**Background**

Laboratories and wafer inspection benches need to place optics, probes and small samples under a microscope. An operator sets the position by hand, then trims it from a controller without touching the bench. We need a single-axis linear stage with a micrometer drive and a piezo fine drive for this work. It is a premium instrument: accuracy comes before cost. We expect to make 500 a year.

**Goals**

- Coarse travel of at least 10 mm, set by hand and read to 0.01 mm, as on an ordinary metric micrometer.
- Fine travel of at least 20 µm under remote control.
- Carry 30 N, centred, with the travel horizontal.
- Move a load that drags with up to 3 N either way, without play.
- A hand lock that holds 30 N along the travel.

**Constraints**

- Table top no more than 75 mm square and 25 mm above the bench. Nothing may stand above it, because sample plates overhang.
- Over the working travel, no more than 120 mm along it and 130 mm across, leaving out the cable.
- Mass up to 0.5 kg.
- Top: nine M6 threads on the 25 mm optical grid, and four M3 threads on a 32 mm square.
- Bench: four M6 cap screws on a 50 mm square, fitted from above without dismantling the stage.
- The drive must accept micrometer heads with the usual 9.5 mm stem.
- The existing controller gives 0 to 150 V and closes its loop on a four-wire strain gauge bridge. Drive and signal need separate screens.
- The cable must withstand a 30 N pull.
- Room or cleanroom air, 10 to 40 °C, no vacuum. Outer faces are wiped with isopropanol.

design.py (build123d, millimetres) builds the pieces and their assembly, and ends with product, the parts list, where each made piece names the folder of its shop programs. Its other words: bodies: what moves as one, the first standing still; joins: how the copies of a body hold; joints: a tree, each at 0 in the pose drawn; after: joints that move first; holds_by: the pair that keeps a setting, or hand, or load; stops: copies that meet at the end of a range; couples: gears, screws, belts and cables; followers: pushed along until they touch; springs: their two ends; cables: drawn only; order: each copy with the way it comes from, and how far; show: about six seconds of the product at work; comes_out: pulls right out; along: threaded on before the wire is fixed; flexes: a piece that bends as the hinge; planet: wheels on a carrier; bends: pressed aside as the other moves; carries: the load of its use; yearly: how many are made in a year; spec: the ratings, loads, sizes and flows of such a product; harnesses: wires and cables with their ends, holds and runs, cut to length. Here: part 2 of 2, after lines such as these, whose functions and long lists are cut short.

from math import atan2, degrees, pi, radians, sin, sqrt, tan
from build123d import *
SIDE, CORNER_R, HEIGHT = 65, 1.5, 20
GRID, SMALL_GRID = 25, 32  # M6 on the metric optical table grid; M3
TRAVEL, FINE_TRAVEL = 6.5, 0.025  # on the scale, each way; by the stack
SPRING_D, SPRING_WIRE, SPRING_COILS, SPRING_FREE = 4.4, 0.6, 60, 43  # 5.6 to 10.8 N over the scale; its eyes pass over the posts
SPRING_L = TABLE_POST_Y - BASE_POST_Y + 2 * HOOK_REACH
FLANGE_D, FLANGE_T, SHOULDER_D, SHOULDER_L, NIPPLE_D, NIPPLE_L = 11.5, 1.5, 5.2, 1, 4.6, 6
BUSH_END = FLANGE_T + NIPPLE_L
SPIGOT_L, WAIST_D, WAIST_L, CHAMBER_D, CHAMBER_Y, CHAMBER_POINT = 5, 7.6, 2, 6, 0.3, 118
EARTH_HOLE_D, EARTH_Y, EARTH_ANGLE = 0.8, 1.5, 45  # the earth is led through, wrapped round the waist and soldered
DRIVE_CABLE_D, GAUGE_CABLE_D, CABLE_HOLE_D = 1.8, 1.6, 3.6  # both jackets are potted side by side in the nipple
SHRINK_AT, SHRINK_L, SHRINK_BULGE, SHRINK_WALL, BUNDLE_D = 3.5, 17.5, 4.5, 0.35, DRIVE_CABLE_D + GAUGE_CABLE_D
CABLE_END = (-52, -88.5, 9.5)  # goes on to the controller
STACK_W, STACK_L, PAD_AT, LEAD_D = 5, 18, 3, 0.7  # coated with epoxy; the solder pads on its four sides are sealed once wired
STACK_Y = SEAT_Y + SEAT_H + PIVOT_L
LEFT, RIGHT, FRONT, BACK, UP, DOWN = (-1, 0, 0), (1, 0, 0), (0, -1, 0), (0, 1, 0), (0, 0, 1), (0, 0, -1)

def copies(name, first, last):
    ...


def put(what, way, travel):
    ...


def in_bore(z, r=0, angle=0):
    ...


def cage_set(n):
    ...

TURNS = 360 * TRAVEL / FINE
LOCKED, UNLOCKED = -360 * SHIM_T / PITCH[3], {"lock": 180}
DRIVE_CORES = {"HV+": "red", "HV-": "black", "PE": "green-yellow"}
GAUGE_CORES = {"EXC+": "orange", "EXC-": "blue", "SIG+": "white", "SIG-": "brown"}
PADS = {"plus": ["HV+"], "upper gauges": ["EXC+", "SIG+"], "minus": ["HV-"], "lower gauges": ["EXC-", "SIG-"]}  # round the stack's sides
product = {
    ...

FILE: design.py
    "harnesses": [{
        "name": "Piezo cable", "after": "@stack",
        "ends": {**{side: {"on": "Piezo stack-1", "by": "solder", "at": in_bore(-STACK_Y - PAD_AT, (STACK_W + LEAD_D) / 2, 90 * i),
                           "out": FRONT, "row": RIGHT if i % 2 else UP, "pitch": 1} for i, side in enumerate(PADS)},
                 "earth": {"on": "Cable bush-1", "by": "solder", "at": in_bore(-EARTH_Y, CHAMBER_D / 2, EARTH_ANGLE), "out": [-0.55, -0.3, -0.8]},
                 "jacket": {"by": "strip", "at": in_bore(FLANGE_T), "along": FRONT},
                 "controller": {"by": "open", "at": CABLE_END, "out": [0.12, 1, 0.3]}},  # each cable goes on to its plug, still open until the buyer names the sockets
        "holds": {"potting": {"by": "Cable bush-1", "at": in_bore(BUSH_END - 1), "along": FRONT},  # the epoxy that fills nipple and chamber is not drawn
                  "grip": {"by": "Shrink sleeve-1", "at": in_bore(SHRINK_AT + SHRINK_L - 0.5), "along": FRONT, "after": "Shrink sleeve-1"}},
        "runs": [*[[side, 11.8, "jacket"] for side in PADS], ["earth", 3.7, "jacket"], ["jacket", 5, "potting", 14, "grip"],
                 {"via": ["grip", 22, "controller"], "cover": "braid"}],
        "wires": [*[[net, f"{side}.{pin}", f"jacket.{net}", f"AWG30 PTFE {DRIVE_CORES[net]}" if net in DRIVE_CORES else f"AWG36 PTFE {GAUGE_CORES[net]}", 0.05]
                    for side, nets in PADS.items() for pin, net in enumerate(nets, 1)],
                  ["PE", "earth.1", "jacket.PE", "AWG30 PTFE green-yellow"],
                  ["PE>SCREEN", "earth.1", "jacket.SCREEN", "AWG30 PTFE grey"]],  # the drive cable's screen; the gauge cable's ends in its plug
        "cables": [{"kind": kind, "d": d, "from": "jacket", "to": "controller", "cores": [[net, net, net, colour, 0.05] for net, colour in cores.items()]}
                   for kind, d, cores in (("3x0.05 screened PUR cable", DRIVE_CABLE_D, {**DRIVE_CORES, "SCREEN": "grey"}),
                                          ("4x0.014 screened PUR cable", GAUGE_CABLE_D, GAUGE_CORES))]}],
    "order": [
        {"put": ["Base-1"]},
        put(["Rail-1", "Rail-2", "Spring post-1"], UP, 15),
        put(copies("Rail screw", 1, 8), UP, 15),
        put("Return spring-1", UP, 15),
        {"group": "table", "steps": [
            {"put": ["Table-1"]},
            put(["Rail-3", "Rail-4", "Spring post-2"], DOWN, 15),
            put(copies("Rail screw", 9, 16), DOWN, 15)]},
        # The table is lowered with its post into the slack spring's eye, then drawn to the middle
        {"put": ["@table"], "path": [[0, SPRING_FREE - SPRING_L, 0], [0, 0, 25]]},
        put(cage_set(1), FRONT, 65),
        put(cage_set(2), FRONT, 65),
        put([f"Stop screw-{i}" for i in (1, 4, 5, 8)], FRONT, 12),
        put([f"Stop screw-{i}" for i in (2, 3, 6, 7)], BACK, 12),
        put(copies("Set screw", 1, 4), LEFT, 20),  # the left rail's screws are then tightened through the base
        put(copies("Shim", 1, 2), RIGHT, 15),
        put("Lock strap-1", RIGHT, 15),
        put(copies("Strap screw", 1, 2), RIGHT, 15),
        {"group": "knob", "steps": [{"put": ["Lock knob-1"]}, put("Lock screw-1", RIGHT, 20)]},
        put("@knob", RIGHT, 15),
        put("Push arm-1", LEFT, 20),
        put(copies("Arm screw", 1, 2), LEFT, 45),
        {"group": "stack", "steps": [{"put": ["Piezo stack-1"]}, put("Domed cap-1", BACK, 8), put("Domed cap-2", FRONT, 8)]},
        # Wired, earthed, sealed and potted on the bench; it stands upright while the block is screwed down over it
        {"group": "cartridge", "steps": [
            {"put": ["Cable bush-1"]},
            put("Stack seat-1", BACK, 8),
            put("@stack", BACK, 8),
            put("Shrink sleeve-1", FRONT, 15)]},
        {"group": "micrometer", "steps": [
            {"put": ["Stem-1"]},
            put("Scale sleeve-1", FRONT, 30),
            put("Wear ring-1", FRONT, 15),  # set by trial with the spindle; the tail is drawn unsqueezed
            put("Spindle-1", FRONT, 55),
            put("Thimble-1", FRONT, 35),
            put("End screw-1", FRONT, 12)]},
        {"group": "drive", "steps": [
            {"put": ["Flexure block-1"]},
            put("@cartridge", FRONT, 35),
            put("Preload screw-1", BACK, 10),
            put("@micrometer", FRONT, 55),
            put("Stem nut-1", BACK, 25),
            put("Pinch screw-1", UP, 15),
            put("Adapter-1", RIGHT, 15),
            put(copies("Block screw", 1, 2), RIGHT, 15)]},
        put("@drive", LEFT, 45),
        put(copies("Adapter screw", 1, 2), LEFT, 45),
    ],
    "show": [{"move": {"lock": 180}, "seconds": 0.7},
             {"move": {"thimble": TURNS}, "seconds": 1.5},
             {"move": {"thimble": -TURNS}, "seconds": 2.2},
             {"move": {"thimble": 0}, "seconds": 1.2},
             {"move": {"piezo": FINE_TRAVEL}, "seconds": 0.3},
             {"move": {"lock": LOCKED}, "seconds": 0.6}],
    "carries": [{"on": ["Table-1"], "newtons": 30}],
    "spec": {"mates": [["Table-1", "table holes M6", [0, 0, HEIGHT], UP], ["Base-1", f"holes {2 * GRID}"]],
             "volts": 150, "watts": 0.2, "range_c": [10, 40], "grams": 400,
             # The travel is that on the scale, and the force the spindle's push; the other way, the spring alone pulls
             "work": [{"drive": "thimble", "by": "finger", "out": "travel", "travel": 2 * TRAVEL, "newtons": 20}]},
}
